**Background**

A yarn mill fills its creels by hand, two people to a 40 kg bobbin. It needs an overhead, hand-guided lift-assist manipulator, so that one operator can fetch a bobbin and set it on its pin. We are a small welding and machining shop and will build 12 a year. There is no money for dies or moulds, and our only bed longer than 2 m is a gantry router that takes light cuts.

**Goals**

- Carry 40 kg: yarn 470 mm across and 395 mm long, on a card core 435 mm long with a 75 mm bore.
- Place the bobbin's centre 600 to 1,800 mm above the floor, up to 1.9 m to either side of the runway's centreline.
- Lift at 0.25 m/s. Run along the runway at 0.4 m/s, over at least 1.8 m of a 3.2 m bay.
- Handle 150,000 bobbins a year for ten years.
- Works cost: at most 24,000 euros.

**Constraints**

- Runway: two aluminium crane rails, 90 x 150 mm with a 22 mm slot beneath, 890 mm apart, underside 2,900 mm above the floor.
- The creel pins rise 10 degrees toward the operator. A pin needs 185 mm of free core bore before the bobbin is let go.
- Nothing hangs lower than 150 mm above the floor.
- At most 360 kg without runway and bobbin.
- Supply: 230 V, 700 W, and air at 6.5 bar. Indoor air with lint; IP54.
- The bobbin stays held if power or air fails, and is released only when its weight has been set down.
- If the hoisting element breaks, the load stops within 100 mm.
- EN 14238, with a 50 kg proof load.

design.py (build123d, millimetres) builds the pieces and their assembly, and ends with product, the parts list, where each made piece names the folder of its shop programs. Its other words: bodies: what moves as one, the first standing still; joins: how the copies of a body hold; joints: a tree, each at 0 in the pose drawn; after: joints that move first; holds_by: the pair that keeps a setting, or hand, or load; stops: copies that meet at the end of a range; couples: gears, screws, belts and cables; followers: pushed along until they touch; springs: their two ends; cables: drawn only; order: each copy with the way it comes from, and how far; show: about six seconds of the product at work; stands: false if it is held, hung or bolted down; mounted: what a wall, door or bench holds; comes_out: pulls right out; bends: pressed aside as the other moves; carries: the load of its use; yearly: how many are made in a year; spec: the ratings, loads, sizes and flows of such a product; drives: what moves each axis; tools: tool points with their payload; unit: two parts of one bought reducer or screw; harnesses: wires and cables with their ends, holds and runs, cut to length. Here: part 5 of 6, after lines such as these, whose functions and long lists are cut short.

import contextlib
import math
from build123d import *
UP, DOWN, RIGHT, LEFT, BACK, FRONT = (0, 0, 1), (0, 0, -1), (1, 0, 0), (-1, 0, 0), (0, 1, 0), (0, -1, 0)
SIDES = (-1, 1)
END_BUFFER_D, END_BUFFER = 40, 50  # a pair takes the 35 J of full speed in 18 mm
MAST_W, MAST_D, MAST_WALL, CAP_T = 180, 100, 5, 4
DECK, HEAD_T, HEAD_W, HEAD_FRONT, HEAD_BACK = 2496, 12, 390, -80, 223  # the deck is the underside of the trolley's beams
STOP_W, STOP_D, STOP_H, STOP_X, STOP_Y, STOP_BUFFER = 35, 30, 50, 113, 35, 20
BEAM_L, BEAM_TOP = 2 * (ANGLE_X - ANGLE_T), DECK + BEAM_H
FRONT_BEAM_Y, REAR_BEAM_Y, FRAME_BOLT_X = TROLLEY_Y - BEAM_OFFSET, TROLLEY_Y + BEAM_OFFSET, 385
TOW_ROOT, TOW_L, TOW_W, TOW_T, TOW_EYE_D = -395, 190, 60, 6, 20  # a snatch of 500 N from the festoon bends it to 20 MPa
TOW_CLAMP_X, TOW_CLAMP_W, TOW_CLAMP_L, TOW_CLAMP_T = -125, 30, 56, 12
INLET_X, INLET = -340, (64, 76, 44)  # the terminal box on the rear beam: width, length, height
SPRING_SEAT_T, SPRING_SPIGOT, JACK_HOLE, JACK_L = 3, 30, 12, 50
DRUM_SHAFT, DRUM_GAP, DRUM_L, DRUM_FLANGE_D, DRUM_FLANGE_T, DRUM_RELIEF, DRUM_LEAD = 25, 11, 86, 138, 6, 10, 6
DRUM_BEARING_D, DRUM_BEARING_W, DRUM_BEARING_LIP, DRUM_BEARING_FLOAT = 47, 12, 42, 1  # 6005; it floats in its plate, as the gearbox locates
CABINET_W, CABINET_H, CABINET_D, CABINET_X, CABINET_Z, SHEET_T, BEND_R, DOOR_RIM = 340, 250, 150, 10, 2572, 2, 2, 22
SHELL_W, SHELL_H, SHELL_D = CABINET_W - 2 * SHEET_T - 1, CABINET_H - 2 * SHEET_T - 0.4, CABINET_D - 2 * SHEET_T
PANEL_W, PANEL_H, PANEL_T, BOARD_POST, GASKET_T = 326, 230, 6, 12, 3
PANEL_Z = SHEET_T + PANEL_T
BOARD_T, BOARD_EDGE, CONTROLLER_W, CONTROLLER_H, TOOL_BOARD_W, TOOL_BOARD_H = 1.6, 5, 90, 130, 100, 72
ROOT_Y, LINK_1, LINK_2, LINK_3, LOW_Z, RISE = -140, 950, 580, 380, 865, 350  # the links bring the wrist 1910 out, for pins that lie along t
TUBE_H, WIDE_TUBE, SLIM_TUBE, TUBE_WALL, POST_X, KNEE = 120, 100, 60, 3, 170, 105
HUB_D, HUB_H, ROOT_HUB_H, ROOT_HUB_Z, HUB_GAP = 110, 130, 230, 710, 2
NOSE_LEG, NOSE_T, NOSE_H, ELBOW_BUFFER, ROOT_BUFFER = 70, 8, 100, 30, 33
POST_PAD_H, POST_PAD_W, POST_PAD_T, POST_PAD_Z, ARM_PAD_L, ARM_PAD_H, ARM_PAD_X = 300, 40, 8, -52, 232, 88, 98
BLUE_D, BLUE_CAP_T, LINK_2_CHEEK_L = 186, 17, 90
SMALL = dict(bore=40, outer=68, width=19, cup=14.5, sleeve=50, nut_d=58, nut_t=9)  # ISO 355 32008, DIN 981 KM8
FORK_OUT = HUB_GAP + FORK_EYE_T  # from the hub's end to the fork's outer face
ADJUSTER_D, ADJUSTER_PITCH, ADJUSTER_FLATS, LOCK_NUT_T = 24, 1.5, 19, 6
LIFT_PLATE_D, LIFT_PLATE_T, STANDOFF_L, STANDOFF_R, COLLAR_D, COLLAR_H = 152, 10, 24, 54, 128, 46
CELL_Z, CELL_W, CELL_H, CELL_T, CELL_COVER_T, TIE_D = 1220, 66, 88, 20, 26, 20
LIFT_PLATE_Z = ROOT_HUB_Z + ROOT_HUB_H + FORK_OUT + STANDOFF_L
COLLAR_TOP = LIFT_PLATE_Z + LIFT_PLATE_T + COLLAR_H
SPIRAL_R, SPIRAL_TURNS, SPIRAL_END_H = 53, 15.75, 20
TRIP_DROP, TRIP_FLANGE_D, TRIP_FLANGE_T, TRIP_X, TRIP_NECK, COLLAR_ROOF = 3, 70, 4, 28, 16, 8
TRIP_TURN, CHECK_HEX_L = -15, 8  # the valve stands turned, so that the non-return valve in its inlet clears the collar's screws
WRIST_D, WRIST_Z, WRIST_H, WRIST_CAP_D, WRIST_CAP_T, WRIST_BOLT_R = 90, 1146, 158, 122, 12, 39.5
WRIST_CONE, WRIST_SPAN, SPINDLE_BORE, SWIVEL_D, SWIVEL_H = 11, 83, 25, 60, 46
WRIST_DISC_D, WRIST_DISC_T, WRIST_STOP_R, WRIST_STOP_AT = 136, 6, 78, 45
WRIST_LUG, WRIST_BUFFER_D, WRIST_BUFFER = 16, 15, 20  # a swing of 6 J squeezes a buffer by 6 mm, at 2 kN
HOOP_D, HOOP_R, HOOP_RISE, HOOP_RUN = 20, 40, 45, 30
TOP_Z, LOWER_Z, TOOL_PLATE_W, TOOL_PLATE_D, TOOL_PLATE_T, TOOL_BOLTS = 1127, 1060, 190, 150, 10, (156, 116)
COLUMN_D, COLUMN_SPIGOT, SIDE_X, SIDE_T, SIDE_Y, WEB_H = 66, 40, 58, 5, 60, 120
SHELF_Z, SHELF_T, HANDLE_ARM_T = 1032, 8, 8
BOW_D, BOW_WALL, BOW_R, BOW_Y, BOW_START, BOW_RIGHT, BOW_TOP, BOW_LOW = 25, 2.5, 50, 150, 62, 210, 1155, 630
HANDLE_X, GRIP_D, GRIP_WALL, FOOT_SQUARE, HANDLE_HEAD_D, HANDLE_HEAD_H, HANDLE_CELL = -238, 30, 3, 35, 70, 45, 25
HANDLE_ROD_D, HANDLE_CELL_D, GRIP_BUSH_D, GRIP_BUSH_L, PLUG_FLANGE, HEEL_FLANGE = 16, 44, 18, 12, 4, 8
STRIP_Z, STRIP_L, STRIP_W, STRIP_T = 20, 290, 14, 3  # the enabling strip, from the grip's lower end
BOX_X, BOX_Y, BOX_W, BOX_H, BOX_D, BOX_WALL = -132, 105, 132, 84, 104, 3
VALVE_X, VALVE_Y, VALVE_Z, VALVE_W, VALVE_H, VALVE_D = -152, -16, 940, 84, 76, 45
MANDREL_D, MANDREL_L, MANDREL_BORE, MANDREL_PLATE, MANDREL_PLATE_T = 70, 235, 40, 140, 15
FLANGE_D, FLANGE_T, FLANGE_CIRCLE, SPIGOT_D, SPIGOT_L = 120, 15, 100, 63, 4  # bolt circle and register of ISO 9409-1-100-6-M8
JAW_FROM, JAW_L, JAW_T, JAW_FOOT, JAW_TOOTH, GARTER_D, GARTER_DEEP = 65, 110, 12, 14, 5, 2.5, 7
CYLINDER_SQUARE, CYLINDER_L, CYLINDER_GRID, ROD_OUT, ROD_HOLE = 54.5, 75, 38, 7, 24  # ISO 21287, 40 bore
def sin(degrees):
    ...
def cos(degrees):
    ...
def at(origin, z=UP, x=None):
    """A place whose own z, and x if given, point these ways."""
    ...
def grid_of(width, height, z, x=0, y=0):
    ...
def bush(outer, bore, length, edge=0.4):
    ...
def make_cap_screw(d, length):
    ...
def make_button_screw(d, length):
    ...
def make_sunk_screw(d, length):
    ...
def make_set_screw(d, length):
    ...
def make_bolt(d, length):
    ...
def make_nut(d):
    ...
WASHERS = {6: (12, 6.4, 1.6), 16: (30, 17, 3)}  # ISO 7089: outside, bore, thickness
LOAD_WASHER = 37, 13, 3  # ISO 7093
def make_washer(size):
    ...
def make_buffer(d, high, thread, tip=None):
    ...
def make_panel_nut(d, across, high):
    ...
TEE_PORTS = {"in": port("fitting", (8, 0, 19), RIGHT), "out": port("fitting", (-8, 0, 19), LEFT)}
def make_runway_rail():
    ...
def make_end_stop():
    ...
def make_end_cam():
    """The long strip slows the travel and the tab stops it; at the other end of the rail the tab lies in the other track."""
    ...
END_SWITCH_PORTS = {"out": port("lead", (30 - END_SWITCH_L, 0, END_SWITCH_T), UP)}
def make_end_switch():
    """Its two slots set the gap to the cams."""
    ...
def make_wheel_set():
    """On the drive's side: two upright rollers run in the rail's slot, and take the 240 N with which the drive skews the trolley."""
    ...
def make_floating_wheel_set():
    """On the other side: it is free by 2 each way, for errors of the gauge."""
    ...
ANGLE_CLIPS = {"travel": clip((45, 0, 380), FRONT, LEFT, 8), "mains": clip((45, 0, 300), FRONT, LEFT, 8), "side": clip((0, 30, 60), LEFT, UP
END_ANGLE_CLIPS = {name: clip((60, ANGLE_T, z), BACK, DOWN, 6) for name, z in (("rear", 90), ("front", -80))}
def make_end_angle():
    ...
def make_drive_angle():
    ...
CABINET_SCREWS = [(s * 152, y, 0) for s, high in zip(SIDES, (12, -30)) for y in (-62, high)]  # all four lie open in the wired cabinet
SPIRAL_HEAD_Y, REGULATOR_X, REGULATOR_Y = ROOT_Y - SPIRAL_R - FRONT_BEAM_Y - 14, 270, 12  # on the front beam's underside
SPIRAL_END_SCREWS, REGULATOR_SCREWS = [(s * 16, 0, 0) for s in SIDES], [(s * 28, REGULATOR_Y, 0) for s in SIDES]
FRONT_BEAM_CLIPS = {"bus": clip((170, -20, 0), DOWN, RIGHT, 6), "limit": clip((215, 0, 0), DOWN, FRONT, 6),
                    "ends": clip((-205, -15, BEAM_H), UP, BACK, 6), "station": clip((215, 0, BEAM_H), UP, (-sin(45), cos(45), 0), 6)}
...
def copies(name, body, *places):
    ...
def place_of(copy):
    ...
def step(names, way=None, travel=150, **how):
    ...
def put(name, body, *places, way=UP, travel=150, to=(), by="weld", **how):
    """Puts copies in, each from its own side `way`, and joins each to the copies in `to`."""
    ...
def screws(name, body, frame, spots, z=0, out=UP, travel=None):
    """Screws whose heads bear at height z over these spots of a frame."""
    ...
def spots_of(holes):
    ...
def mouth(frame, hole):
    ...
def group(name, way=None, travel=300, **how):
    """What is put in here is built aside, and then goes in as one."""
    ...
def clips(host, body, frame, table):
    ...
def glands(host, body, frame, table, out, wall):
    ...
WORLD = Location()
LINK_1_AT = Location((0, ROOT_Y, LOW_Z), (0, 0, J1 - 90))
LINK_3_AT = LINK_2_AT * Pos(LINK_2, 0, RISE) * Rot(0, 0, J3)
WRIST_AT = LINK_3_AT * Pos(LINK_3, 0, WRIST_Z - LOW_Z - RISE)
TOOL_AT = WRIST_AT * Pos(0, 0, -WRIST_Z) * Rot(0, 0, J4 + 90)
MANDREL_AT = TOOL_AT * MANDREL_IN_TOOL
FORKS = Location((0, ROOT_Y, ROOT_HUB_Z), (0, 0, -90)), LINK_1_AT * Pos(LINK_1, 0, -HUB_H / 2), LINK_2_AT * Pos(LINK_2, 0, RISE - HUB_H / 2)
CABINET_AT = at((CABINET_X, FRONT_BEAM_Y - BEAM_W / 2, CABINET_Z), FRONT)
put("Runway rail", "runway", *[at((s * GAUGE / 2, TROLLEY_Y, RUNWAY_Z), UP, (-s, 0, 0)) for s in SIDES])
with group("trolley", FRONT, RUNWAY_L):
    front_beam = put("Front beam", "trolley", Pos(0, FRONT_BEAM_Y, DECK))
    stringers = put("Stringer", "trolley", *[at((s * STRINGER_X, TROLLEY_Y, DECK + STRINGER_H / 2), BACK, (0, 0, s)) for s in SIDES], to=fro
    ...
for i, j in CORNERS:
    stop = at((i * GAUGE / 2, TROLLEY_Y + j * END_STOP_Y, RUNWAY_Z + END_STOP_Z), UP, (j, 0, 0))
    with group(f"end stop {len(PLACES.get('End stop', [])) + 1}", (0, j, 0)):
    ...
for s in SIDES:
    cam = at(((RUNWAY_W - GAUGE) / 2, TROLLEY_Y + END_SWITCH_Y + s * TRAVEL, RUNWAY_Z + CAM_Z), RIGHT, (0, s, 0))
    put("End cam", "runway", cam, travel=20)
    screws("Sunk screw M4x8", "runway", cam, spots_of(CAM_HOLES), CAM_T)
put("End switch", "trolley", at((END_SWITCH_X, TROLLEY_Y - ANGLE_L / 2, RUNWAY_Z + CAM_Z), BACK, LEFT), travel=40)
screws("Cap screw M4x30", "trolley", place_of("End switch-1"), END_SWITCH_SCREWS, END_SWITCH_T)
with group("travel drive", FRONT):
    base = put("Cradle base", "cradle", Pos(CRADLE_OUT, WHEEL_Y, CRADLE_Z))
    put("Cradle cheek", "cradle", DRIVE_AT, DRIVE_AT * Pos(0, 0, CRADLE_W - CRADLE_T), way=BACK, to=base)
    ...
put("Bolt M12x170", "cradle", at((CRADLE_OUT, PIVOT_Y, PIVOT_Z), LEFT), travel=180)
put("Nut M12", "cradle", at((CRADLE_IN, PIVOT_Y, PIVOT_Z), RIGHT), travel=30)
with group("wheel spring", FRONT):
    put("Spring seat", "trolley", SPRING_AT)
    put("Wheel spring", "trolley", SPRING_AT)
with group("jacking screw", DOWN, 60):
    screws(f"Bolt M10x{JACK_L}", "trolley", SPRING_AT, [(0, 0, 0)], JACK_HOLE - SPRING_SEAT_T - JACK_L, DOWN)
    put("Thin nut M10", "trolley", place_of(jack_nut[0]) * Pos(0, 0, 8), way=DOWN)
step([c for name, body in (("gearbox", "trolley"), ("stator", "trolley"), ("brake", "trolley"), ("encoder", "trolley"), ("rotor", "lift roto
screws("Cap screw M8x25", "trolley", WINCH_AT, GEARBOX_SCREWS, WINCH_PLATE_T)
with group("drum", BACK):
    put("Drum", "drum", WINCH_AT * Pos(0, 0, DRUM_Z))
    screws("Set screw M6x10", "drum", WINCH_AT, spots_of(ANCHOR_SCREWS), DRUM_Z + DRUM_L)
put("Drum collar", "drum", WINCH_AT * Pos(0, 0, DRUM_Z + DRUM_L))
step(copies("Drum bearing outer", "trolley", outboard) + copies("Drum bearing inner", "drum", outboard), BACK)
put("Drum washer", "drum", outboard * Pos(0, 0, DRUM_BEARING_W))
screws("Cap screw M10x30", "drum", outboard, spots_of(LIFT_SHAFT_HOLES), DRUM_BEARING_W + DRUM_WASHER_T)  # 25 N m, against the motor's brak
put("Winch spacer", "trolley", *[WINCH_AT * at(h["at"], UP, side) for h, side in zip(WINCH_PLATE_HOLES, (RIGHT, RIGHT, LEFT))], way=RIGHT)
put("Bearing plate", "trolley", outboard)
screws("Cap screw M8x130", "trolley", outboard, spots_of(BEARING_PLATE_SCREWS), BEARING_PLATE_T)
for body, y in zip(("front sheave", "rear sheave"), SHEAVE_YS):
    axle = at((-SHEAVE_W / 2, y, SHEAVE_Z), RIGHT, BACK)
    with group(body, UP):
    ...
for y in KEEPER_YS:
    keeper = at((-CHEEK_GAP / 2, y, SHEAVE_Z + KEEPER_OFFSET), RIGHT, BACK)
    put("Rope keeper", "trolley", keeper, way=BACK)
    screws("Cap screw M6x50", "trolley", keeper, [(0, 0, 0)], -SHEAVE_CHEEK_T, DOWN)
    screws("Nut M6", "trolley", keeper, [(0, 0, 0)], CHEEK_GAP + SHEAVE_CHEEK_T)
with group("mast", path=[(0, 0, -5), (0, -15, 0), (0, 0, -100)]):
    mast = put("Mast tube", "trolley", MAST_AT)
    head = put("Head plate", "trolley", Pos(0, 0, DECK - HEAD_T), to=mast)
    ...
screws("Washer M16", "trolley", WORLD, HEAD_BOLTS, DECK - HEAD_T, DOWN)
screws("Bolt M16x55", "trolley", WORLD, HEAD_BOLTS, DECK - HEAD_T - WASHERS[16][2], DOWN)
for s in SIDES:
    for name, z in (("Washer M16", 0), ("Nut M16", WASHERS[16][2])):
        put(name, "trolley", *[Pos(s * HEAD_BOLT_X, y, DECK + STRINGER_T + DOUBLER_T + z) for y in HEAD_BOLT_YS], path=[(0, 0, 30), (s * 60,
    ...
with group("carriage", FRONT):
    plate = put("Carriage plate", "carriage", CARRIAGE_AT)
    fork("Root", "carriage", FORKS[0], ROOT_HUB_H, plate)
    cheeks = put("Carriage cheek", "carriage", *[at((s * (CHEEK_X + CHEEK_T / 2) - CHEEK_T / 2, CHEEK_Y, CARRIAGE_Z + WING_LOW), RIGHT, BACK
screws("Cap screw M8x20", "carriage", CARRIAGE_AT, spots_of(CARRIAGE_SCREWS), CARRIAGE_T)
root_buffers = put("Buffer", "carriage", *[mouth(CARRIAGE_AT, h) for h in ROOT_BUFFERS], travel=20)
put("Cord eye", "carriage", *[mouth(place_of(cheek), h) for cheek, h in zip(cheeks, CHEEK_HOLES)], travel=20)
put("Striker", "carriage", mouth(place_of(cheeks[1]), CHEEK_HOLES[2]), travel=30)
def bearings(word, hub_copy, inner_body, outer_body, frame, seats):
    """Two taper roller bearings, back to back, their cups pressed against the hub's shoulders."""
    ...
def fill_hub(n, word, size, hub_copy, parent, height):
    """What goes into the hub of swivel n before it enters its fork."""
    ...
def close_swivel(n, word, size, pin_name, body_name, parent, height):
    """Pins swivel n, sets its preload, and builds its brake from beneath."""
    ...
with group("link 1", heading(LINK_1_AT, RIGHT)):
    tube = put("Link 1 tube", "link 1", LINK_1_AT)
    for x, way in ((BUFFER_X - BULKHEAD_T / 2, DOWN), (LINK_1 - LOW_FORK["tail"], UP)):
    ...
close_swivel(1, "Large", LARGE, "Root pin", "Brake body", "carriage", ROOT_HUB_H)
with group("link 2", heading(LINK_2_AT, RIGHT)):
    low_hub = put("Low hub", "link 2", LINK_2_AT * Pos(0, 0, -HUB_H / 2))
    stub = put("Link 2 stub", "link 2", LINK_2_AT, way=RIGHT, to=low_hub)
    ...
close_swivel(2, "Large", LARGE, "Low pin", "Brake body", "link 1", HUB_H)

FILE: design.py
with group("link 3", heading(LINK_3_AT, RIGHT)):
    high_hub = put("High hub", "link 3", LINK_3_AT * Pos(0, 0, -HUB_H / 2))
    tube = put("Link 3 tube", "link 3", LINK_3_AT, way=RIGHT, to=high_hub)
    wrist_hub = put("Wrist hub", "link 3", WRIST_AT, way=RIGHT, to=tube)
    with group("hoop", heading(LINK_3_AT, BACK)):
        hoop = put("Guard hoop", "link 3", LINK_3_AT * Pos(LINK_3 - 82, (SLIM_TUBE + HOOP_D) / 2, 2) * Rot(0, 0, 25), to=tube)
        put("Hoop plug", "link 3", place_of(hoop[0]) * at(HOOP_CORNERS[-1], RIGHT), travel=15, to=hoop, by="press")
    put("Arm pad", "link 3", LINK_3_AT * at((ARM_PAD_X + ARM_PAD_L / 2, -SLIM_TUBE / 2, 0), FRONT), to=tube, by="glue")
    put("Button screw M5x10", "link 3", mouth(LINK_3_AT, LINK_3_VENT[0]), travel=20)
    fill_hub(3, "Small", SMALL, high_hub[0], "link 2", HUB_H)
    bearings("Small", wrist_hub[0], "tool", "link 3", WRIST_AT, WRIST_SEATS)
    put("Small seal", "link 3", WRIST_AT * Pos(0, 0, 1), way=DOWN, to=wrist_hub, by="press")
    put("Wrist disc", "link 3", WRIST_AT * Pos(0, 0, -WRIST_DISC_T), way=DOWN)
    screws("Sunk screw M5x16", "link 3", WRIST_AT, WRIST_BOLTS, -WRIST_DISC_T, DOWN)
    put("Grease nipple", "link 3", mouth(WRIST_AT, NIPPLE_HOLE[0]))
close_swivel(3, "Small", SMALL, "High pin", "Blue brake body", "link 2", HUB_H)
put("Blue cap", "link 2", FORKS[2] * Pos(0, 0, HUB_H + FORK_OUT))
screws("Sunk screw M6x30", "link 2", place_of("Blue cap-1"), BRAKE_BOLTS, BLUE_CAP_T)

# Wrist
TOP_AT, LOWER_AT, ARM_AT = TOOL_AT * Pos(0, 0, TOP_Z), TOOL_AT * Pos(0, 0, LOWER_Z), TOOL_AT * Pos(0, 0, SHELF_Z + SHELF_T)
with group("spindle", DOWN):
    spindle = put("Spindle", "tool", WRIST_AT)
    top_plate = put("Top plate", "tool", TOP_AT, to=spindle)
    lug = TOP_AT * Rot(0, 0, WRIST_STOP_AT) * Pos(WRIST_STOP_R, 0, TOOL_PLATE_T)
    put("Wrist lug", "tool", lug, to=top_plate)
    wrist_buffers = put("Wrist buffer", "tool", *[lug * at((0, s * WRIST_LUG / 2, WRIST_LUG / 2), (0, s, 0)) for s in SIDES], travel=20)
    screws("Bolt M10x90", "tool", TOP_AT, grid_of(*TOOL_BOLTS, 0), TOOL_PLATE_T)
    for k, spot in enumerate(THRUSTERS, 1):
        with group(f"thruster {k}", DOWN, 150):
            step(copies("Thruster", "tool", TOP_AT * Pos(*spot)) + copies("Thruster pad", "brake 4", TOP_AT * Pos(*spot)))
            put("Lock nut", "tool", TOP_AT * Pos(*spot) * Pos(0, 0, -LOCK_NUT_T), travel=30)
put("Small locknut", "tool", WRIST_AT * Pos(0, 0, WRIST_CONE + WRIST_SPAN))
put("Drive pin", "tool", WRIST_AT * Pos(DRIVE_PIN_R, 0, SPINDLE_TOP - DRIVE_PIN_DEEP), to=spindle, by="press")
with group("rotary union", UP, 150):
    union = WRIST_AT * Pos(0, 0, WRIST_H - 2)
    step(copies("Swivel stator", "link 3", union) + copies("Swivel rotor", "tool", union))
    put("Stator ring", "link 3", union * Pos(0, 0, STATOR_COLLAR / 2 - SWIVEL_H), travel=60)
put("Grommet", "link 3", WRIST_AT * at(WRIST_HUB_HOLES[-1]["at"], (cos(WINDOW_AT), sin(WINDOW_AT), 0), UP), travel=12, to=wrist_hub, by="press")
put("Wrist cap", "link 3", WRIST_AT * Pos(0, 0, WRIST_H))
screws("Cap screw M5x20", "link 3", place_of("Wrist cap-1"), spots_of(WRIST_CAP_HOLES), WRIST_CAP_T)

# Tool
VALVE_AT = TOOL_AT * at((VALVE_X, VALVE_Y, VALVE_Z), BACK, LEFT)
BOX_AT = ARM_AT * at((BOX_X, BOX_Y, -BOX_H / 2 - BOX_FOOT), BACK, LEFT)
HANDLE_AT = ARM_AT * Pos(HANDLE_X, BOW_Y, 0)
CYLINDER_AT = MANDREL_AT * Pos(0, 0, -MANDREL_PLATE_T - CYLINDER_L)
JAWS = [MANDREL_AT * Rot(0, 0, 90 * k) for k in range(4)]
with group("tool", DOWN, 100):
    lower = put("Lower plate", "tool", LOWER_AT)
    web = put("Front web", "tool", LOWER_AT * at((0, SIDE_T - SIDE_Y, 0), FRONT), way=FRONT, to=lower)
    shelf = copies("Shelf", "tool", TOOL_AT * Pos(0, 0, SHELF_Z))
    sides = put("Side plate", "tool", *[LOWER_AT * at((s * (SIDE_X + SIDE_T / 2) - SIDE_T / 2, 0, 0), RIGHT, BACK) for s in SIDES], way=FRONT, to=lower + web + shelf)
    step(shelf, heading(TOOL_AT, BACK))
    put("Mandrel plate", "tool", MANDREL_AT * Pos(0, 0, -MANDREL_PLATE_T), to=sides)
    put("Valve plate", "tool", TOOL_AT * at((VALVE_X, VALVE_Y, VALVE_Z), FRONT), way=LEFT, to=sides[:1])
    bow = put("Bow", "tool", TOOL_AT * Pos(BOW_START, BOW_Y, SHELF_Z), travel=40, to=shelf)
    put("Handle foot", "tool", TOOL_AT * Pos(HANDLE_X, BOW_Y, BOW_LOW), way=LEFT, to=bow)
    step(copies("Cylinder", "tool", CYLINDER_AT) + copies("Cylinder rod", "cone", CYLINDER_AT * Pos(0, 0, PUSHED)), heading(CYLINDER_AT, DOWN), 200)
    screws("Cap screw M5x85", "tool", CYLINDER_AT, CYLINDER_BOLTS, 0, DOWN)
    put("Twin cone", "cone", MANDREL_AT * Pos(0, 0, PUSHED))
    mandrel = put("Mandrel", "tool", MANDREL_AT, travel=250)
    put("Flush nipple", "tool", *[mouth(MANDREL_AT, h) for h in OILER_HOLES], travel=20, to=mandrel, by="press")
    put("Nose plug", "tool", MANDREL_AT * Pos(0, 0, MANDREL_L), travel=20, to=mandrel, by="press")
    screws("Sunk screw M8x30", "tool", MANDREL_AT, FLANGE_BOLTS, FLANGE_T)
    for k, jaw in enumerate(JAWS):
        put("Jaw", f"jaw {k + 1}", jaw * at((SPREAD, -JAW_T / 2, 0), BACK, UP), way=BACK, travel=40)
    put("Garter spring", "tool", *[MANDREL_AT * Pos(0, 0, z) for z in GARTERS])
    put("Valve block", "tool", VALVE_AT)
    screws("Button screw M4x10", "tool", VALVE_AT, spots_of(VALVE_HOLES), -CAP_T, DOWN)
    put("Manifold", "tool", TOOL_AT * at((MANIFOLD_X, -SIDE_Y, MANIFOLD_Z), FRONT), travel=30)
    screws("Cap screw M4x25", "tool", place_of("Manifold-1"), MANIFOLD_SCREWS, MANIFOLD_T)
    put("Tool spacer", "tool", *[LOWER_AT * Pos(*spot) for spot in grid_of(*TOOL_BOLTS, TOOL_PLATE_T)])
screws("Nut M10", "tool", LOWER_AT, grid_of(*TOOL_BOLTS, 0), 0, DOWN)
with group("handle", UP, 40):
    grip = put("Grip", "tool", TOOL_AT * Pos(HANDLE_X, BOW_Y, GRIP_LOW))
    plug = put("Grip plug", "tool", TOOL_AT * Pos(HANDLE_X, BOW_Y, GRIP_TOP), to=grip, by="glue")
    put("Grip bush", "tool", place_of(plug[0]) * Pos(0, 0, PLUG_FLANGE - GRIP_BUSH_L - 1), to=plug, by="press")
    put("Handle cell", "tool", HANDLE_AT)
    screws("Cap screw M3x10", "tool", place_of(plug[0]), CELL_LOW_SCREWS, 0, DOWN)
    put("Handle head", "tool", HANDLE_AT, way=DOWN, travel=HANDLE_ROD_L)
    put("Enabling strip", "tool", place_of(grip[0]) * Pos(0, 0, STRIP_Z), way=FRONT, travel=20, to=grip, by="glue")
    heel = put("Grip heel", "tool", place_of(grip[0]), way=DOWN, to=grip, by="glue")
    put("Grip bush", "tool", place_of(heel[0]) * Pos(0, 0, 2 - HEEL_FLANGE), way=DOWN, to=heel, by="press")
    put("Handle rod", "tool", HANDLE_AT, travel=HANDLE_ROD_L + 30)
put("Handle arm", "tool", ARM_AT, travel=30)
screws("Button screw M6x16", "tool", ARM_AT, ARM_SCREWS, HANDLE_ARM_T)
screws("Sunk screw M8x20", "tool", HANDLE_AT, [(0, 0, 0)], HANDLE_ARM_T)

screws("Button screw M4x16", "tool", HANDLE_AT, HEAD_SCREWS + CELL_TOP_SCREWS, HANDLE_ARM_T)
with group("control box", DOWN, 100):
    box = put("Control box", "tool", BOX_AT)
    put("Insert M4", "tool", *[BOX_AT * Pos(*spot) for spot in LID_SCREWS], *[BOX_AT * at(spot, BACK) for spot in BOX_INSERTS], travel=20, to=box, by="press")
    put("Insert M3", "tool", *[BOX_AT * Pos(x, y, BOARD_BOSS) for x, y, _ in board_screws(TOOL_BOARD_W, TOOL_BOARD_H)], to=box, by="press")
    put("Tool board", "tool", BOX_AT * Pos(0, 0, BOARD_BOSS))
    screws("Cap screw M3x6", "tool", place_of("Tool board-1"), board_screws(TOOL_BOARD_W, TOOL_BOARD_H), BOARD_T)
    glands("box", "tool", BOX_AT, BOX_GLANDS, FRONT, BOX_WALL)
screws("Button screw M4x16", "tool", ARM_AT, BOX_SCREWS, HANDLE_ARM_T)

# Rope end and spiral line
LIFT_PLATE_AT = Pos(0, ROOT_Y, LIFT_PLATE_Z)
CELL_AT = Location((0, ROOT_Y, CELL_Z), (0, 0, -35))
TRIP_AT = Location((TRIP_X, ROOT_Y, COLLAR_TOP), (0, 0, TRIP_TURN))
put("Standoff", "carriage", *[LIFT_PLATE_AT * Pos(x, y, -STANDOFF_L) for x, y, _ in STANDOFFS])
with group("rope end", UP):
    put("Lift plate", "carriage", LIFT_PLATE_AT)
    put("Trip flange", "rope end", LIFT_PLATE_AT)
    put("Tie rod", "rope end", LIFT_PLATE_AT * Pos(0, 0, TRIP_TOP))
    screws("Load washer", "rope end", LIFT_PLATE_AT, [(0, 0, 0)], 0, DOWN)
    screws("Bolt M12x40", "rope end", LIFT_PLATE_AT, [(0, 0, 0)], -LOAD_WASHER[2], DOWN)
    put("Trip spring", "carriage", LIFT_PLATE_AT * Pos(0, 0, TRIP_TOP), travel=300)
with group("collar", UP):
    put("Collar", "carriage", LIFT_PLATE_AT * Pos(0, 0, LIFT_PLATE_T))
    with group("trip valve", UP, 150):
        step(copies("Trip valve", "carriage", TRIP_AT) + copies("Trip plunger", "rope end", TRIP_AT), UP)
        put("Check valve", "carriage", mouth(TRIP_AT, TRIP_INLET[0]), travel=20)
screws("Cap screw M8x95", "carriage", LIFT_PLATE_AT, STANDOFFS, LIFT_PLATE_T + COLLAR_H)
put("Spiral foot", "carriage", at((FOOT_X, ROOT_Y, COLLAR_TOP), UP, BACK))
screws("Cap screw M4x25", "carriage", place_of("Spiral foot-1"), SPIRAL_END_SCREWS, SPIRAL_END_H)
with group("load cell", UP, 40):
    put("Load cell", "rope end", CELL_AT)
    put("Thin nut M12", "rope end", CELL_AT * Pos(0, 0, -THIN_NUT), way=DOWN)
with group("terminal", UP, 40):
    put("Rope terminal", "rope end", CELL_AT * Pos(0, 0, CELL_H))
    put("Thin nut M12", "rope end", CELL_AT * Pos(0, 0, CELL_H), way=DOWN)
for s in SIDES:
    cover = CELL_AT * at((s * CELL_T / 2, 0, CELL_H / 2), (s, 0, 0), (0, s, 0))
    put("Cell cover", "rope end", cover, travel=30)
    screws("Cap screw M4x25", "rope end", cover, [(*spot, 0) for spot in COVER_SCREWS], 18)
put("Spiral head", "trolley", at((0, FRONT_BEAM_Y + SPIRAL_HEAD_Y, DECK), DOWN))
screws("Cap screw M4x25", "trolley", place_of("Spiral head-1"), SPIRAL_END_SCREWS, SPIRAL_END_H)
put("Regulator", "trolley", at((REGULATOR_X, FRONT_BEAM_Y + REGULATOR_Y, DECK), DOWN))
screws("Button screw M4x8", "trolley", place_of("Regulator-1"), REGULATOR_SCREWS, UNIT_EAR)
put("Braking resistor", "trolley", place_of(front_beam[0]) * Pos(*RESISTOR_AT), travel=40)
screws("Button screw M4x8", "trolley", place_of("Braking resistor-1"), RESISTOR_SCREWS, UNIT_EAR)

# Where the site's festoon comes aboard
TOW_CLAMP_AT = place_of("Tow arm-1") * Pos(TOW_CLAMP_X, 0, TOW_T + TOW_CLAMP_T)
put("Tow clamp", "trolley", TOW_CLAMP_AT * Rot(0, 180, 0), way=DOWN, travel=30)
put("Tow clamp", "trolley", TOW_CLAMP_AT, travel=30)
screws("Cap screw M5x30", "trolley", TOW_CLAMP_AT, TOW_CLAMP_SCREWS, TOW_CLAMP_T)
HOLDS.update({f"tow {name}": {"by": "Tow clamp-2", "at": point(TOW_CLAMP_AT, (0, y, 0)), "along": RIGHT} for name, (y, _) in TOW_LINES.items()})
put("Inlet box", "trolley", at((INLET_X, REAR_BEAM_Y, BEAM_TOP), UP, FRONT), travel=30)
screws("Button screw M4x8", "trolley", place_of("Inlet box-1"), INLET_SCREWS, UNIT_EAR)
beam_earth, stringer_earth, mast_earth = put("Nut M4", "trolley", *[place_of(stud) * Pos(0, 0, 2) for stud in frame_studs + mast_stud], travel=20)

# Clips for the lines
for host, body, copy, table in (("angle", "trolley", "Drive angle-1", ANGLE_CLIPS), ("front", "trolley", "Front beam-1", FRONT_BEAM_CLIPS), ("rear", "trolley", "Rear beam-1", REAR_BEAM_CLIPS),
                                ("end angle", "trolley", "End angle-1", END_ANGLE_CLIPS), ("stringer", "trolley", "Stringer-1", STRINGER_CLIPS), ("carriage", "carriage", "Carriage plate-1", CARRIAGE_CLIPS),
                                ("mast", "trolley", "Mast tube-1", MAST_CLIPS), ("link 1", "link 1", "Link 1 tube-1", LINK_1_CLIPS), ("post", "link 2", "Link 2 post-1", POST_CLIPS),
                                ("fork", "link 2", "High lower fork-1", FORK_CLIPS), ("link 3", "link 3", "Link 3 tube-1", LINK_3_CLIPS)):
    clips(host, body, place_of(copy), table)

# Cabinet; it is fitted out on the bench, and hung as one
PANEL_AT, DOOR_AT = CABINET_AT * Pos(0, 0, PANEL_Z), CABINET_AT * Pos(0, 0, CABINET_D)
put("Rivet nut M8", "trolley", *[mouth(place_of(front_beam[0]), h) for h in CABINET_NUTS], travel=30, to=front_beam, by="crimp")
with group("cabinet", FRONT):
    shell = put("Cabinet shell", "trolley", CABINET_AT)
    put("Cabinet side", "trolley", *[CABINET_AT * at((s * (SHELL_W / 2 - SHEET_T), 0, SHELL_D / 2), (s, 0, 0), (0, 0, -s)) for s in SIDES], to=shell)
    put("Rivet nut M4", "trolley", *[mouth(CABINET_AT, h) for h in SHELL_HOLES], travel=20, to=shell, by="crimp")
    with group("panel", FRONT):
        put("Mounting panel", "trolley", PANEL_AT * Pos(0, 0, -PANEL_T))
        screw_spots = board_screws(CONTROLLER_W, CONTROLLER_H)
        put("Board post", "trolley", *[PANEL_AT * Pos(*CONTROLLER_AT) * Pos(x, y) for x, y, _ in screw_spots], travel=20)
    screws("Button screw M5x10", "trolley", CABINET_AT, PANEL_SCREWS, 0, DOWN)  # on bare metal: they also earth the shell
    put("Controller board", "trolley", PANEL_AT * Pos(*CONTROLLER_AT, BOARD_POST), path=[(0, -60, 0), (0, 0, -10), (0, -100, 0)])
    screws("Cap screw M3x6", "trolley", place_of("Controller board-1"), screw_spots, BOARD_T)
    for table, out in ((BACK_GLANDS, DOWN), (LEFT_GLANDS, LEFT), (RIGHT_GLANDS, RIGHT)):
        glands("cabinet", "trolley", CABINET_AT, table, out, SHEET_T)
    for name, (middle, *_) in UNITS.items():
        put(name, "trolley", PANEL_AT * Pos(*middle))
        screws("Button screw M4x8", "trolley", PANEL_AT * Pos(*middle), unit_screws(name), UNIT_EAR)
    *earth_screws, stay_screw = screws("Button screw M4x6", "trolley", PANEL_AT, [*EARTH_SCREWS, STAY_SCREW], 1)
screws("Cap screw M8x25", "trolley", PANEL_AT, CABINET_SCREWS)  # on bare metal: they also earth the trolley

# The lid and the door go on once the lines are laid
WIRED_AFTER = STEPS[-1][-1]["put"][0]
LID_AT = BOX_AT * Pos(0, 0, BOX_D)
with group("lid", heading(LID_AT)):
    lid = put("Box lid", "tool", LID_AT)
    put("Lid gasket", "tool", LID_AT * at((0, 0, 0), DOWN), to=lid, by="glue")
    for name, (x, y, _) in BUTTONS.items():
        put("Stop button" if name == "stop" else "Push button", "tool", LID_AT * Pos(x, y, BOX_WALL))
        put("Button nut", "tool", LID_AT * at((x, y, 0), DOWN))
screws("Button screw M4x10", "tool", LID_AT, LID_SCREWS, BOX_WALL)
with group("door", FRONT):
    door = put("Cabinet door", "trolley", DOOR_AT)
    studs = put("Earth stud", "trolley", *[DOOR_AT * at((*spot, -SHEET_T), DOWN) for spot in DOOR_STUDS], to=door)
    put("Door gasket", "trolley", DOOR_AT * at((0, 0, -SHEET_T), DOWN), to=door, by="glue")
    put("Lamp", "trolley", DOOR_AT * Pos(*LAMP_AT))
    put("Button nut", "trolley", DOOR_AT * at((*LAMP_AT[:2], -SHEET_T), DOWN))
    earth_nut, stay_nut = put("Nut M4", "trolley", *[place_of(stud) * Pos(0, 0, 2) for stud in studs])
    put("Display", "trolley", DOOR_AT * Pos(*DISPLAY_AT), to=door, by="glue")
    put("Legend plate", "trolley", DOOR_AT * Pos(*LAMP_AT) * Pos(0, 24), to=door, by="glue")
put("Button screw M4x10", "trolley", *[mouth(DOOR_AT, h) for h in DOOR_HOLES], travel=15)
BOBBIN_AT = MANDREL_AT * Pos(0, 0, FLANGE_T)
step(copies("Bobbin core", "bobbin", BOBBIN_AT) + copies("Bobbin yarn", "bobbin", BOBBIN_AT), heading(BOBBIN_AT), 300)


# ---------------------------------------------------------------- wiring and air lines

# The nets of each link, from pin 1 on
BUS, SITE, MAINS = ["+24V", "GND", "A", "B", "ES1", "ES2", "SAFE", "LANDED", "ENABLE", "FREE"], ["L_SITE", "N_SITE", "PE"], ["L", "N", "PE"]
DRIVE_LINK, TRACKS = ["STO1", "STO2", "GND", "A", "B"], ["FORTH_END", "SLOW", "BACK_END"]
SERVO_LINK, INVERTER_LINK = [*DRIVE_LINK, "SAFE", "LIMIT", "ENABLE", "FREE"], DRIVE_LINK + TRACKS
CATCH_LINK, CHOPPER_LINK, THERMOSTAT_LINK = ["+24V", "GND", "FREE"], ["DC+", "CHOPPER", "PE"], ["COIL_FEED", "COIL"]
LIMIT_LINK, ENDS_LINK, DISPLAY_LINK = ["+24V", "GND", "LIMIT"], ["+24V", "GND", *TRACKS], ["+5V", "GND", "DISPLAY_TX", "DISPLAY_RX"]
STOP_LINK, STATION_LINK = ["+24V", "ES1", "GND", "ES2"], ["ES1", "STOP1", "ES2", "STOP2", "+24V", "RESET"]
SAFETY_LINK = ["+24V", "+24V", "GND", "STOP1", "STOP2", "RESET", "STO1", "STO2", "SAFE"]
VALVE_LINK, HANDLE_LINK, PRESENCE_LINK = ["SAFE", "GRIP", "RELEASE", "LANDED", "BRAKE", "GRIPPED"], ["+5V", "GND", "S+", "S-"], ["SAFE", "HAND", "ENABLE"]
GRIP_KEYS, TRAVEL_KEYS = ["GRIP_KEY", "GND", "RELEASE_KEY"], ["FORTH_KEY", "GND", "BACK_KEY"]
CORE_COLOURS = "brown", "blue", "white", "black", "grey", "pink", "red", "violet", "orange", "yellow"
HARNESSES = []


def on(copy, socket, **more):
    frame = place_of(copy)
    return {"on": copy, "by": socket["by"], "at": point(frame, socket["mouth"]), "out": heading(frame, socket["out"]), **({"row": heading(frame, socket["row"])} if socket["row"] else {}), **more}


def on_unit(name, socket):
    return on(f"{name}-1", UNITS[name][4][socket], keyed="coding pins", fitted_in_place=True)


def on_board(name, ref):
    return {"board": f"{name} board-1", "ref": ref}


def earth_ring(copy, out=DOWN):
    """A ring terminal under this screw's head or nut."""
    return {"on": copy, "by": "ring M4", "at": point(place_of(copy), (0, 0, -1)), "out": out, "row": heading(place_of(copy))}


def from_site(hold, away):
    """Where a line from the site's festoon comes aboard."""
    spot, along = Vector(HOLDS[hold]["at"]), Vector(HOLDS[hold]["along"])
    return {"by": "open", "body": "trolley", "at": list(spot + along * away), "out": list(along * -math.copysign(1, away))}


def led(frame, *spots):
    return [point(frame, spot) for spot in spots]


def colour(net, pin):
    return "green-yellow" if net == "PE" else CORE_COLOURS[pin - 1]


def cable(kind, nets, amps, start="a", end="b", **more):
    return {"kind": f"{len(nets)}x{kind}", "from": start, "to": end, "cores": [[net, str(pin), str(pin), colour(net, pin), amps] for pin, net in enumerate(nets, 1)], **more}


def hose(start="a", end="b"):
    return {"kind": "black PU hose 6x4", "d": 6, "from": start, "to": end}


def wires(size, nets, amps):
    return [[net, f"a.{pin}", f"b.{pin}", f"{size} {colour(net, pin)}", amps] for pin, net in enumerate(nets, 1)]


def harness(name, ends, runs, breakouts=None, **lines):
    stops = [stop for run in runs for stop in run["via"] if isinstance(stop, str)]
    HARNESSES.append({"name": name, "after": WIRED_AFTER, "ends": ends, "holds": {**{stop: HOLDS[stop] for stop in stops if stop in HOLDS}, **(breakouts or {})}, "runs": runs, **lines})


def line(name, a, via, b, what, **how):
    """One cable, hose or bunch of wires from a to b."""
    harness(name, {"a": a, "b": b}, [{"via": ["a", *via, "b"], **how}], **({"cables": [what]} if isinstance(what, dict) else {"wires": what}))


def twin_line(name, start, via, finish, cover):
    """The supply hose and the bus cable in one cover; start and finish are (air end, bus end, distance to where they meet, free lengths)."""
    ends, breakouts, runs = {}, {}, [{"via": ["start", *via, "finish"], "cover": cover}]
    for word, (air, bus, away, *lengths) in (("start", start), ("finish", finish)):
        ends.update({f"{word} air": air, f"{word} bus": bus})
        breakouts[word] = {"at": list((Vector(air["at"]) + Vector(bus["at"])) / 2 + Vector(air["out"]) * away), "along": air["out"]}
        runs += [{"via": [f"{word} {what}", length, word]} for what, length in zip(("air", "bus"), lengths)]
    harness(name, ends, runs, breakouts, cables=[hose("start air", "finish air"), cable("0.14 twisted-pair robot cable", BUS, 0.3, "start bus", "finish bus")])


def down_conduit(name, copy):
    """From a gland on the mast's head to its conduit's lower end."""
    x, y, _ = MAST_GLANDS[name]
    return led(place_of("Gland bar-1"), (x, y, -20), (x, y, -CONDUITS[copy] / 2), (x, y, 20 - CONDUITS[copy]), (x, y, -CONDUITS[copy] - 10))


# From the tow arm, down the inside of the mast to the main switch and the stop station, and from there to the cabinet
line("Festoon", from_site("tow cable", -60), [60, "tow cable", 130], on("Inlet box-1", INLET_PORTS["in"], by="screw", pitch=2), cable("1.5 cable", SITE, 3, d=8))
line("Feed", on("Inlet box-1", INLET_PORTS["out"], by="screw", pitch=2), [155, "stringer feed", 270, *led(WORLD, (-70, 95, 2598)), "bar feed", 1455, *down_conduit("feed", "Long conduit")],
     on("Isolator-1", ISOLATOR_PORTS["in"]), cable("1.5 grey cable", SITE, 3, d=8))
line("Trolley earth", on("Inlet box-1", INLET_PORTS["earth"]), [100], earth_ring(beam_earth, UP), wires("4 mm2", ["PE"], 0))
line("Mast earth", earth_ring(stringer_earth), [80], earth_ring(mast_earth, RIGHT), wires("4 mm2", ["PE"], 0))
harness("Mains", {"a": on("Isolator-1", ISOLATOR_PORTS["out"]), "cores": {"by": "strip", "body": "trolley", "at": point(CABINET_AT, (-135, 34, 38)), "along": RIGHT},
                  "b": on_unit("Breaker", "in"), "earth": earth_ring(earth_screws[0], RIGHT)},
        [{"via": ["a", 1455, *down_conduit("mains", "Long conduit")[::-1], "bar mains", 240, *led(WORLD, (-12, 85, 2578), (-55, 135, 2530)), "head mains", 220, *led(WORLD, (-95, 262, 2484), (-160, 290, 2484)), "rear mains", 185, "angle rear",
                  335, *led(WORLD, (-470, 220, 2490)), "angle side", 315, *led(WORLD, (-475, -210, 2495)), "angle mains", 310, *led(WORLD, (-335, -252, 2482)), "cabinet mains", 42, "cores"]},
         {"via": ["cores", 260, *led(CABINET_AT, (-90, 45, 35), (-42, 55, 45), (-35, 78, 105), (-10, 83, 118), (12, 88, 112)), "b"]}, {"via": ["cores", 130, *led(CABINET_AT, (-75, 48, 22)), "earth"]}],
        cables=[cable("1.5 grey cable", MAINS, 3, end="cores", d=8)],
        wires=[[net, f"cores.{pin}", end, f"1.5 mm2 {colour(net, pin)}", 3] for pin, (net, end) in enumerate(zip(MAINS, ("b.1", "b.2", "earth.1")), 1)])
line("Station", on("Stop station-1", STATION_PORTS["in"]), [1285, *down_conduit("station", "Short conduit")[::-1], "bar station", 385, *led(WORLD, (55, 0, 2600), (150, -140, 2625)), "front station",
                                                            230, *led(WORLD, (265, -290, 2605)), "cabinet station", 125], {**on_board("Controller", "J9"), "fitted_in_place": True}, cable("0.34 cable", STATION_LINK, 0.05, d=6))

# In the cabinet
line("Breaker to contactor", on_unit("Breaker", "out"), [69, *led(CABINET_AT, (19, 54, 102), (-9, 72, 102))], on_unit("Contactor", "in"), wires("1 mm2", MAINS[:2], 3), dressed=True)
line("Contactor to filter", on_unit("Contactor", "out"), [105, *led(CABINET_AT, (-9, 50, 102), (12, 5, 102))], on_unit("Mains filter", "in"), wires("1 mm2", MAINS[:2], 3), dressed=True)
line("Servo mains", on_unit("Mains filter", "servo"), [110, *led(CABINET_AT, (22, -91, 85), (45, -84, 98), (25, -76, 98))], on_unit("Servo drive", "mains"), wires("1 mm2", MAINS, 2.6))
line("Supply mains", on_unit("Mains filter", "supply"), [98, *led(CABINET_AT, (20, -65, 84), (72, -76, 84))], on_unit("Power supply", "in"), wires("1 mm2", MAINS, 0.3), dressed=True)
line("Inverter mains", on_unit("Mains filter", "inverter"), [215, *led(CABINET_AT, (20, -39, 130), (-108, -41, 130))], on_unit("Inverter", "mains"), wires("1 mm2", MAINS, 1.2), dressed=True)
line("Earth", on("Mains filter-1", UNITS["Mains filter"][4]["earth"]), [65], earth_ring(earth_screws[1]), wires("1.5 mm2", ["PE"], 0))
line("Door earth", earth_ring(earth_screws[2]), [200, *led(CABINET_AT, (-70, 42, 25), (-72, 45, 90), (-62, 55, 135))], earth_ring(earth_nut), wires("1.5 mm2", ["PE"], 0))
line("24 V", on_unit("Power supply", "out"), [114, *led(CABINET_AT, (117, -66, 76), (138, -7, 76))], on_board("Controller", "J1"), wires("0.75 mm2", ["+24V_IN", "GND"], 1.2), dressed=True)
line("Safety", on_board("Controller", "J8"), [168, *led(CABINET_AT, (86, 80, 136), (50, 54, 136))], on_unit("Safety relay", "all"), wires("0.25 mm2", SAFETY_LINK, 0.7), dressed=True)
line("Servo control", on_board("Controller", "J4"), [156, *led(CABINET_AT, (90, -8, 98), (40, -16, 98))], on_unit("Servo drive", "control"), wires("0.14 mm2", SERVO_LINK, 0.5), dressed=True, cover="twisted")
line("Inverter control", on_board("Controller", "J5"), [304, *led(CABINET_AT, (80, 8, 126), (0, -5, 126), (-108, -9, 126))], on_unit("Inverter", "control"), wires("0.14 mm2", INVERTER_LINK, 0.05), dressed=True, cover="twisted")
line("Lamp", on_board("Controller", "J6"), [320, *led(CABINET_AT, (135, 108, 70), (50, 112, 85), (-30, 105, 85), (-80, 70, 80))], on("Lamp-1", LAMP_PORTS["in"]), wires("0.25 mm2", ["+24V", "LAMP"], 0.02), cover="twisted")
line("Display", on_board("Controller", "J7"), [245, *led(CABINET_AT, (145, -15, 88), (110, -60, 95), (60, -60, 108), (25, -65, 110))], on("Display-1", DISPLAY_PORTS["in"]), wires("0.25 mm2", DISPLAY_LINK, 0.05), cover="twisted")

# On the trolley
line("Travel motor", on_unit("Inverter", "motor"), [112, "cabinet travel", 330, "angle travel", 375, *led(WORLD, (-500, -400, 2480), (-576, -520, 2490))], on("Travel motor-1", TRAVEL_PORTS["power"]),
     cable("0.75 screened grey cable", ["TRAVEL_U", "TRAVEL_V", "TRAVEL_W", "PE", "PARK+", "PARK-"], 1.1, d=8))
line("Lift motor", on_unit("Servo drive", "motor"), [120, "cabinet motor", 575, "rear motor", 345, *led(WORLD, (-115, 450, 2520))], on("Lift stator-1", SERVO_PORTS["power"]),
     cable("0.75 screened cable", ["LIFT_U", "LIFT_V", "LIFT_W", "PE", "HOLD+", "HOLD-"], 3, d=8))
harness("Braking resistor", {"a": on("Braking resistor-1", RESISTOR_PORTS["in"]), "cores": {"by": "strip", "body": "trolley", "at": point(CABINET_AT, (*BACK_GLANDS["resistor"][:2], 35)), "along": FRONT},
                             "b": on_unit("Servo drive", "resistor"), "coil": on_unit("Contactor", "coil")},
        [{"via": ["a", 200, *led(WORLD, (-135, -180, 2660)), "cabinet resistor", 44, "cores"]}, {"via": ["cores", 155, *led(CABINET_AT, (-125, 85, 80), (-122, 35, 102)), "b"]},
         {"via": ["cores", 185, *led(CABINET_AT, (-108, 96, 90), (-60, 94, 106), (-22, 94, 106)), "coil"]}],
        cables=[cable("0.75 silicone cable", CHOPPER_LINK + THERMOSTAT_LINK, 2, end="cores", d=7.5)],
        wires=[[net, f"cores.{pin}", end, f"0.75 mm2 {colour(net, pin)}", 2] for pin, (net, end) in enumerate(zip(CHOPPER_LINK + THERMOSTAT_LINK, ("b.1", "b.2", "b.3", "coil.1", "coil.2")), 1)])
line("Lift encoder", on_unit("Servo drive", "encoder"), [120, "cabinet encoder", 575, "rear encoder", 355, *led(WORLD, (-80, 450, 2520))], on("Lift stator-1", SERVO_PORTS["encoder"]),
     cable("0.25 screened cable", ["ENC_5V", "ENC_0V", "CLOCK+", "CLOCK-", "DATA+", "DATA-"], 0.1, d=6))
line("Limit", {**on_board("Controller", "J3"), "fitted_in_place": True}, [125, "cabinet limit", 255, *led(WORLD, (235, -340, 2540), (218, -270, 2487)), "front limit", 385, "mast high", 155, "mast low", 205],
     on("Limit switch-1", LIMIT_PORTS["out"]), cable("0.34 cable", LIMIT_LINK, 0.02, d=5.6))
line("Bus", {**on_board("Controller", "J2"), "fitted_in_place": True}, [125, "cabinet bus", 335, *led(WORLD, (275, -330, 2570)), "front bus", 105], on("Spiral head-1", HEAD_PORTS["bus"]), cable("0.14 twisted-pair screened cable", BUS, 0.3, d=6))
line("Ends", {**on_board("Controller", "J10"), "fitted_in_place": True}, [450, *led(CABINET_AT, (100, 110, 100), (40, 113, 118), (-100, 110, 118), (-146, 103, 80)), "cabinet ends", 160, *led(WORLD, (-170, -178, 2650)), "front ends",
                                                                          345, *led(WORLD, (-230, -310, 2640), (-320, -370, 2700))], on("End switch-1", END_SWITCH_PORTS["out"]), cable("0.34 cable", ENDS_LINK, 0.05, d=6))

line("Air feed", from_site("tow air", -60), [60, "tow air", 235, *led(WORLD, (-420, 270, 2620)), "rear air 0", 192, "rear air 1", 182, "rear air 2", 172, "rear air 3", 250, "end angle rear", 172, "end angle front",
                                             210, *led(WORLD, (345, -110, 2502), (340, -165, 2478))], on("Regulator-1", REGULATOR_PORTS["in"]), hose())
line("Air", on("Regulator-1", REGULATOR_PORTS["out"]), [215], on("Spiral head-1", HEAD_PORTS["air"]), hose())

# Down the spiral, which is wound left-handed round the rope, and out along the back of the arm. The spiral is heat-set, and is laid as a plain line
SPIRAL_FOOT_Z, SPIRAL_HEAD_Z = (point(place_of(f"Spiral {end}-1"), ports["spiral air"]["mouth"])[2] for end, ports in (("foot", FOOT_PORTS), ("head", HEAD_PORTS)))
SPIRAL_LEAD = (SPIRAL_HEAD_Z - SPIRAL_FOOT_Z) / SPIRAL_TURNS
SPIRAL = [(-SPIRAL_R * cos(360 * n), ROOT_Y + SPIRAL_R * sin(360 * n), SPIRAL_FOOT_Z + SPIRAL_LEAD * n) for n in (k / 8 for k in range(3, int(8 * SPIRAL_TURNS) - 2))]
twin_line("Spiral", (on("Spiral foot-1", FOOT_PORTS["spiral air"]), on("Spiral foot-1", FOOT_PORTS["spiral bus"]), 30, 27, 35), [5380, *led(WORLD, *SPIRAL)],
          (on("Spiral head-1", HEAD_PORTS["spiral air"]), on("Spiral head-1", HEAD_PORTS["spiral bus"]), 30, 27, 35), "bonded")
line("Load cell", on("Load cell-1", CELL_PORTS["out"]), [130], on("Spiral foot-1", FOOT_PORTS["cell"]), cable("0.14 screened cable", BUS[:4], 0.05))
twin_line("Arm trunk", (on("Spiral foot-1", FOOT_PORTS["air"]), on("Spiral foot-1", FOOT_PORTS["bus"], by="screw", pitch=1.5), 40, 37, 44),
          [335, *led(LINK_1_AT, (95, -65, 150), (110, -30, 85)), "link 1 top", 295, *led(LINK_1_AT, (270, 58, 66)), "link 1 side", 305, "link 1 end", 600, *led(FORKS[1], (-100, 80, -70), (30, 120, -60)), "post low", 225, "post high",
           250, "fork trunk", 445, *led(FORKS[2], (-60, 50, -75), (50, 60, -70)), "link 3 root", 120, "link 3 end", 160],
          (on("Swivel stator-1", SWIVEL_PORTS["air"]), on("Swivel stator-1", SWIVEL_PORTS["bus"]), 42, 43, 43), "bonded")

# On the tool
line("Tool air", on("Swivel rotor-1", ROTOR_PORTS["air"]), [450, *led(TOOL_AT, (-5, 0, 1050), (-10, 30, 985), (-60, 85, 975))], on("Valve block-1", VALVE_PORTS["supply"]), hose())
line("Tool bus", on("Swivel rotor-1", ROTOR_PORTS["bus"]), [545, *led(TOOL_AT, (5, 0, 1050), (0, 40, 930), (-50, 130, 880)), "box bus", 61], {**on_board("Tool", "J1"), "fitted_in_place": True}, cable("0.14 twisted-pair cable", BUS, 0.3, d=5.6))
line("Valves", on("Valve block-1", VALVE_PORTS["coils"]), [290, *led(TOOL_AT, (-250, 50, 930), (-170, 125, 880)), "box valves", 57], {**on_board("Tool", "J2"), "fitted_in_place": True}, cable("0.14 cable", VALVE_LINK, 0.1))
line("Handle", on("Handle cell-1", HANDLE_CELL_PORTS["out"]), [270, *led(TOOL_AT, (-238, 105, 1027), (-220, 90, 960), (-195, 130, 895)), "box handle", 57], {**on_board("Tool", "J3"), "fitted_in_place": True},
     cable("0.14 screened cable", HANDLE_LINK, 0.02))
line("Presence", on("Enabling strip-1", STRIP_PORTS["out"]), [260, *led(TOOL_AT, (-238, 105, 935), (-205, 120, 875), (-160, 160, 872)), "box presence", 57], {**on_board("Tool", "J7"), "fitted_in_place": True},
     cable("0.25 cable", PRESENCE_LINK, 0.02, d=4.5))
for name, copy, ref, nets in (("Stop", "Stop button-1", "J4", STOP_LINK), ("Grip", "Push button-1", "J5", GRIP_KEYS), ("Travel", "Push button-2", "J6", TRAVEL_KEYS)):
    x = BUTTONS[name.lower()][0]
    line(f"{name} button", on_board("Tool", ref), [140, *led(BOX_AT, (x + 8, 28, 76), (x + 12, 8, 50))], on(copy, BUTTON_PORTS["out"], pitch=4), wires("0.14 mm2", nets, 0.1))
line("Grip air", on("Valve block-1", VALVE_PORTS["grip"]), [295, *led(TOOL_AT, (-70, 80, 930), (0, 10, 950))], on("Cylinder-1", CYLINDER_PORTS["push"]), hose())
line("Release air", on("Valve block-1", VALVE_PORTS["release"]), [350, *led(TOOL_AT, (-80, 90, 915), (-25, 0, 920), (-15, -70, 925))], on("Cylinder-1", CYLINDER_PORTS["pull"]), hose())

# The brake line, from the valve back along the front of the arm
line("Brake air", on("Valve block-1", VALVE_PORTS["brakes"]), [295], on("Manifold-1", MANIFOLD_PORTS["valve"]), hose())
line("Left thruster", on("Manifold-1", MANIFOLD_PORTS["left"]), [150], on("Thruster-1", THRUSTER_PORTS["air"]), hose())
line("Right thruster", on("Manifold-1", MANIFOLD_PORTS["right"]), [150], on("Thruster-2", THRUSTER_PORTS["air"]), hose())
line("Brake 3", on("Manifold-1", MANIFOLD_PORTS["arm"]), [480, "link 3 hose", 320], on("Tee-2", TEE_PORTS["in"]), hose())
line("Brake 2", on("Tee-2", TEE_PORTS["out"]), [175, "fork hose", 310, "post hose high", 220, "post hose low", 385], on("Tee-1", TEE_PORTS["in"]), hose())
line("Brake 1", on("Tee-1", TEE_PORTS["out"]), [295, "link 1 hose end", 380, "link 1 hose root", 390], on("Elbow-1", TEE_PORTS["in"]), hose())

# The catches' line, on the carriage
line("Trip air", on("Spiral foot-1", FOOT_PORTS["trip"]), [88], on("Check valve-1", CHECK_PORTS["in"]), hose())
line("Right catch", on("Trip valve-1", TRIP_PORTS["out"]), [280, *led(WORLD, (55, -85, 1040), (93, -45, 985), (93, -20, 900))], on("Right catch-1", CATCH_PORTS[1]["in"], after="Right catch-1"), hose())
line("Catch switch", on("Catch switch-1", CATCH_SWITCH_PORTS["out"]), [85, "carriage catch", 160, *led(WORLD, (-86, -60, 1030))], on("Spiral foot-1", FOOT_PORTS["catch"], exit=BACK), cable("0.25 cable", CATCH_LINK, 0.03, d=5))
line("Left catch", on("Right catch-1", CATCH_PORTS[1]["out"], after="Right catch-1"), [405, *led(WORLD, (93, -36, 715), (60, -37, 682), (-60, -37, 682), (-93, -36, 715))],
     on("Left catch-1", CATCH_PORTS[-1]["in"], after="Right catch-1"), hose())


def placed(name, piece):
    return [place * piece for place in PLACES[name]]


if __name__ == "__main__":
    assembly = Compound(children=[
        *placed("Runway rail", make_runway_rail()),  # Runway rail
        *placed("Front beam", make_front_beam()),  # Front beam
        *placed("Stringer", make_stringer()),  # Stringer
        *placed("Rear beam", make_rear_beam()),  # Rear beam
        *placed("Doubler", make_doubler()),  # Doubler
        *placed("Drive angle", make_drive_angle()),  # Drive angle
        *placed("End angle", make_end_angle()),  # End angle
        *placed("Bolt M10x20", make_bolt(10, 20)),  # Bolt M10x20
        *placed("Hanger", make_hanger()),  # Hanger
        *placed("Drop guard", make_drop_guard()),  # Drop guard
        *placed("Weld nut", make_panel_nut(10, 17, 8)),  # Weld nut
        *placed("Pivot sleeve", make_pivot_sleeve()),  # Pivot sleeve
        *placed("Flag", make_flag()),  # Flag
        *placed("Sheave cheek", make_sheave_cheek()),  # Sheave cheek
        *placed("Winch plate", make_winch_plate()),  # Winch plate
        *placed("Wheel set", make_wheel_set()),  # Wheel set
        *placed("Floating wheel set", make_floating_wheel_set()),  # Floating wheel set
        *placed("Bolt M16x50", make_bolt(16, 50)),  # Bolt M16x50
        *placed("Nut M16", make_nut(16)),  # Nut M16
        *placed("End stop", make_end_stop()),  # End stop
        *placed("End buffer", make_buffer(END_BUFFER_D, END_BUFFER, 8)),  # End buffer
        *placed("Buffer", make_buffer(30, ROOT_BUFFER, 8)),  # Buffer
        *placed("Bolt M10x110", make_bolt(10, 110)),  # Bolt M10x110
        *placed("Nut M10", make_nut(10)),  # Nut M10
        *placed("End cam", make_end_cam()),  # End cam
        *placed("Sunk screw M4x8", make_sunk_screw(4, 8)),  # Sunk screw M4x8
        *placed("End switch", make_end_switch()),  # End switch
        *placed("Cap screw M4x30", make_cap_screw(4, 30)),  # Cap screw M4x30
        *placed("Cradle base", make_cradle_base()),  # Cradle base
        *placed("Cradle cheek", make_cradle_cheek()),  # Cradle cheek
        *placed("Washer M6", make_washer(WASHERS[6])),  # Washer M6
        *placed("Bolt M6x25", make_bolt(6, 25)),  # Bolt M6x25
        *placed("Drive wheel", make_drive_wheel()),  # Drive wheel
        *placed("Worm box", make_worm_box()),  # Worm box
        *placed("Wheel shaft", make_wheel_shaft()),  # Wheel shaft
        *placed("Travel motor", make_travel_motor()),  # Travel motor
        *placed("Fan cowl", make_fan_cowl()),  # Fan cowl
        *placed("Cap screw M6x16", make_cap_screw(6, 16)),  # Cap screw M6x16
        *placed("Set screw M6x10", make_set_screw(6, 10)),  # Set screw M6x10
        *placed("Outboard housing", make_outboard_housing()),  # Outboard housing
        *placed("Outboard ring", make_outboard_ring()),  # Outboard ring
        *placed("Nut M6", make_nut(6)),  # Nut M6
        *placed("Set screw M4x4", make_set_screw(4, 4)),  # Set screw M4x4
        *placed("Bolt M12x170", make_bolt(12, 170)),  # Bolt M12x170
        *placed("Nut M12", make_nut(12)),  # Nut M12
        *placed("Wheel spring", make_wheel_spring()),  # Wheel spring
        *placed("Spring seat", make_spring_seat()),  # Spring seat
        *placed("Bolt M10x50", make_bolt(10, JACK_L)),  # Bolt M10x50
        *placed("Thin nut M10", make_panel_nut(10, 16, 5)),  # Thin nut M10
        *placed("Bolt M10x90", make_bolt(10, 90)),  # Bolt M10x90
        *placed("Lift gearbox", make_lift_gearbox()),  # Lift gearbox
        *placed("Lift stator", make_lift_stator()),  # Lift stator
        *placed("Lift brake", make_lift_brake()),  # Lift brake
        *placed("Lift encoder", make_lift_encoder()),  # Lift encoder
        *placed("Lift rotor", make_lift_rotor()),  # Lift rotor
        *placed("Lift shaft", make_lift_shaft()),  # Lift shaft
        *placed("Cap screw M8x25", make_cap_screw(8, 25)),  # Cap screw M8x25
        *placed("Drum", make_drum()),  # Drum
        *placed("Drum collar", make_drum_collar()),  # Drum collar
        *placed("Drum washer", make_drum_washer()),  # Drum washer
        *placed("Cap screw M10x30", make_cap_screw(10, 30)),  # Cap screw M10x30
        *placed("Winch spacer", make_winch_spacer()),  # Winch spacer
        *placed("Bearing plate", make_bearing_plate()),  # Bearing plate
        *placed("Drum bearing outer", bush(DRUM_BEARING_D, 32.1, DRUM_BEARING_W, 0.3)),  # Drum bearing outer
        *placed("Drum bearing inner", bush(32, DRUM_SHAFT, DRUM_BEARING_W, 0.3)),  # Drum bearing inner
        *placed("Cap screw M8x130", make_cap_screw(8, 130)),  # Cap screw M8x130
        *placed("Sheave", make_sheave()),  # Sheave
        *placed("Sheave bearing outer", bush(32, 20.5, 9, 0.3)),  # Sheave bearing outer
        *placed("Sheave bearing inner", bush(20.4, 15, 9, 0.3)),  # Sheave bearing inner
        *placed("Sheave spacer", make_sheave_spacer()),  # Sheave spacer
        *placed("Sheave pin", make_sheave_pin()),  # Sheave pin
        *placed("Circlip", make_circlip()),  # Circlip
        *placed("Button screw M4x8", make_button_screw(4, 8)),  # Button screw M4x8
        *placed("Rope keeper", make_rope_keeper()),  # Rope keeper
        *placed("Cap screw M6x50", make_cap_screw(6, 50)),  # Cap screw M6x50
        *placed("Mast tube", make_mast_tube()),  # Mast tube
        *placed("Head plate", make_head_plate()),  # Head plate
        *placed("Gland bar", make_gland_bar()),  # Gland bar
        *placed("Long conduit", make_conduit(CONDUITS["Long conduit"])),  # Long conduit
        *placed("Short conduit", make_conduit(CONDUITS["Short conduit"])),  # Short conduit
        *placed("Mast cap", make_mast_cap()),  # Mast cap
        *placed("Gusset", make_gusset()),  # Gusset
        *placed("Stop block", make_stop_block()),  # Stop block
        *placed("Rail seat", make_rail_seat()),  # Rail seat
        *placed("Guide rail", make_guide_rail()),  # Guide rail
        *placed("Cap screw M8x30", make_cap_screw(8, 30)),  # Cap screw M8x30
        *placed("Guide block", make_guide_block()),  # Guide block
        *placed("Left catch", make_rail_catch(-1)),  # Left catch
        *placed("Right catch", make_rail_catch(1)),  # Right catch
        *placed("Catch switch", make_catch_switch()),  # Catch switch
        *placed("Stop buffer", make_buffer(25, STOP_BUFFER, 6)),  # Stop buffer
        *placed("Limit switch", make_limit_switch()),  # Limit switch
        *placed("Cap screw M4x16", make_cap_screw(4, 16)),  # Cap screw M4x16
        *placed("Stop station", make_stop_station()),  # Stop station
        *placed("Station mushroom", make_station_mushroom()),  # Station mushroom
        *placed("Reset key", make_reset_key()),  # Reset key
        *placed("Isolator", make_isolator()),  # Isolator
        *placed("Isolator knob", make_isolator_knob()),  # Isolator knob
        *placed("Washer M16", make_washer(WASHERS[16])),  # Washer M16
        *placed("Bolt M16x55", make_bolt(16, 55)),  # Bolt M16x55
        *placed("Peg", make_peg()),  # Peg
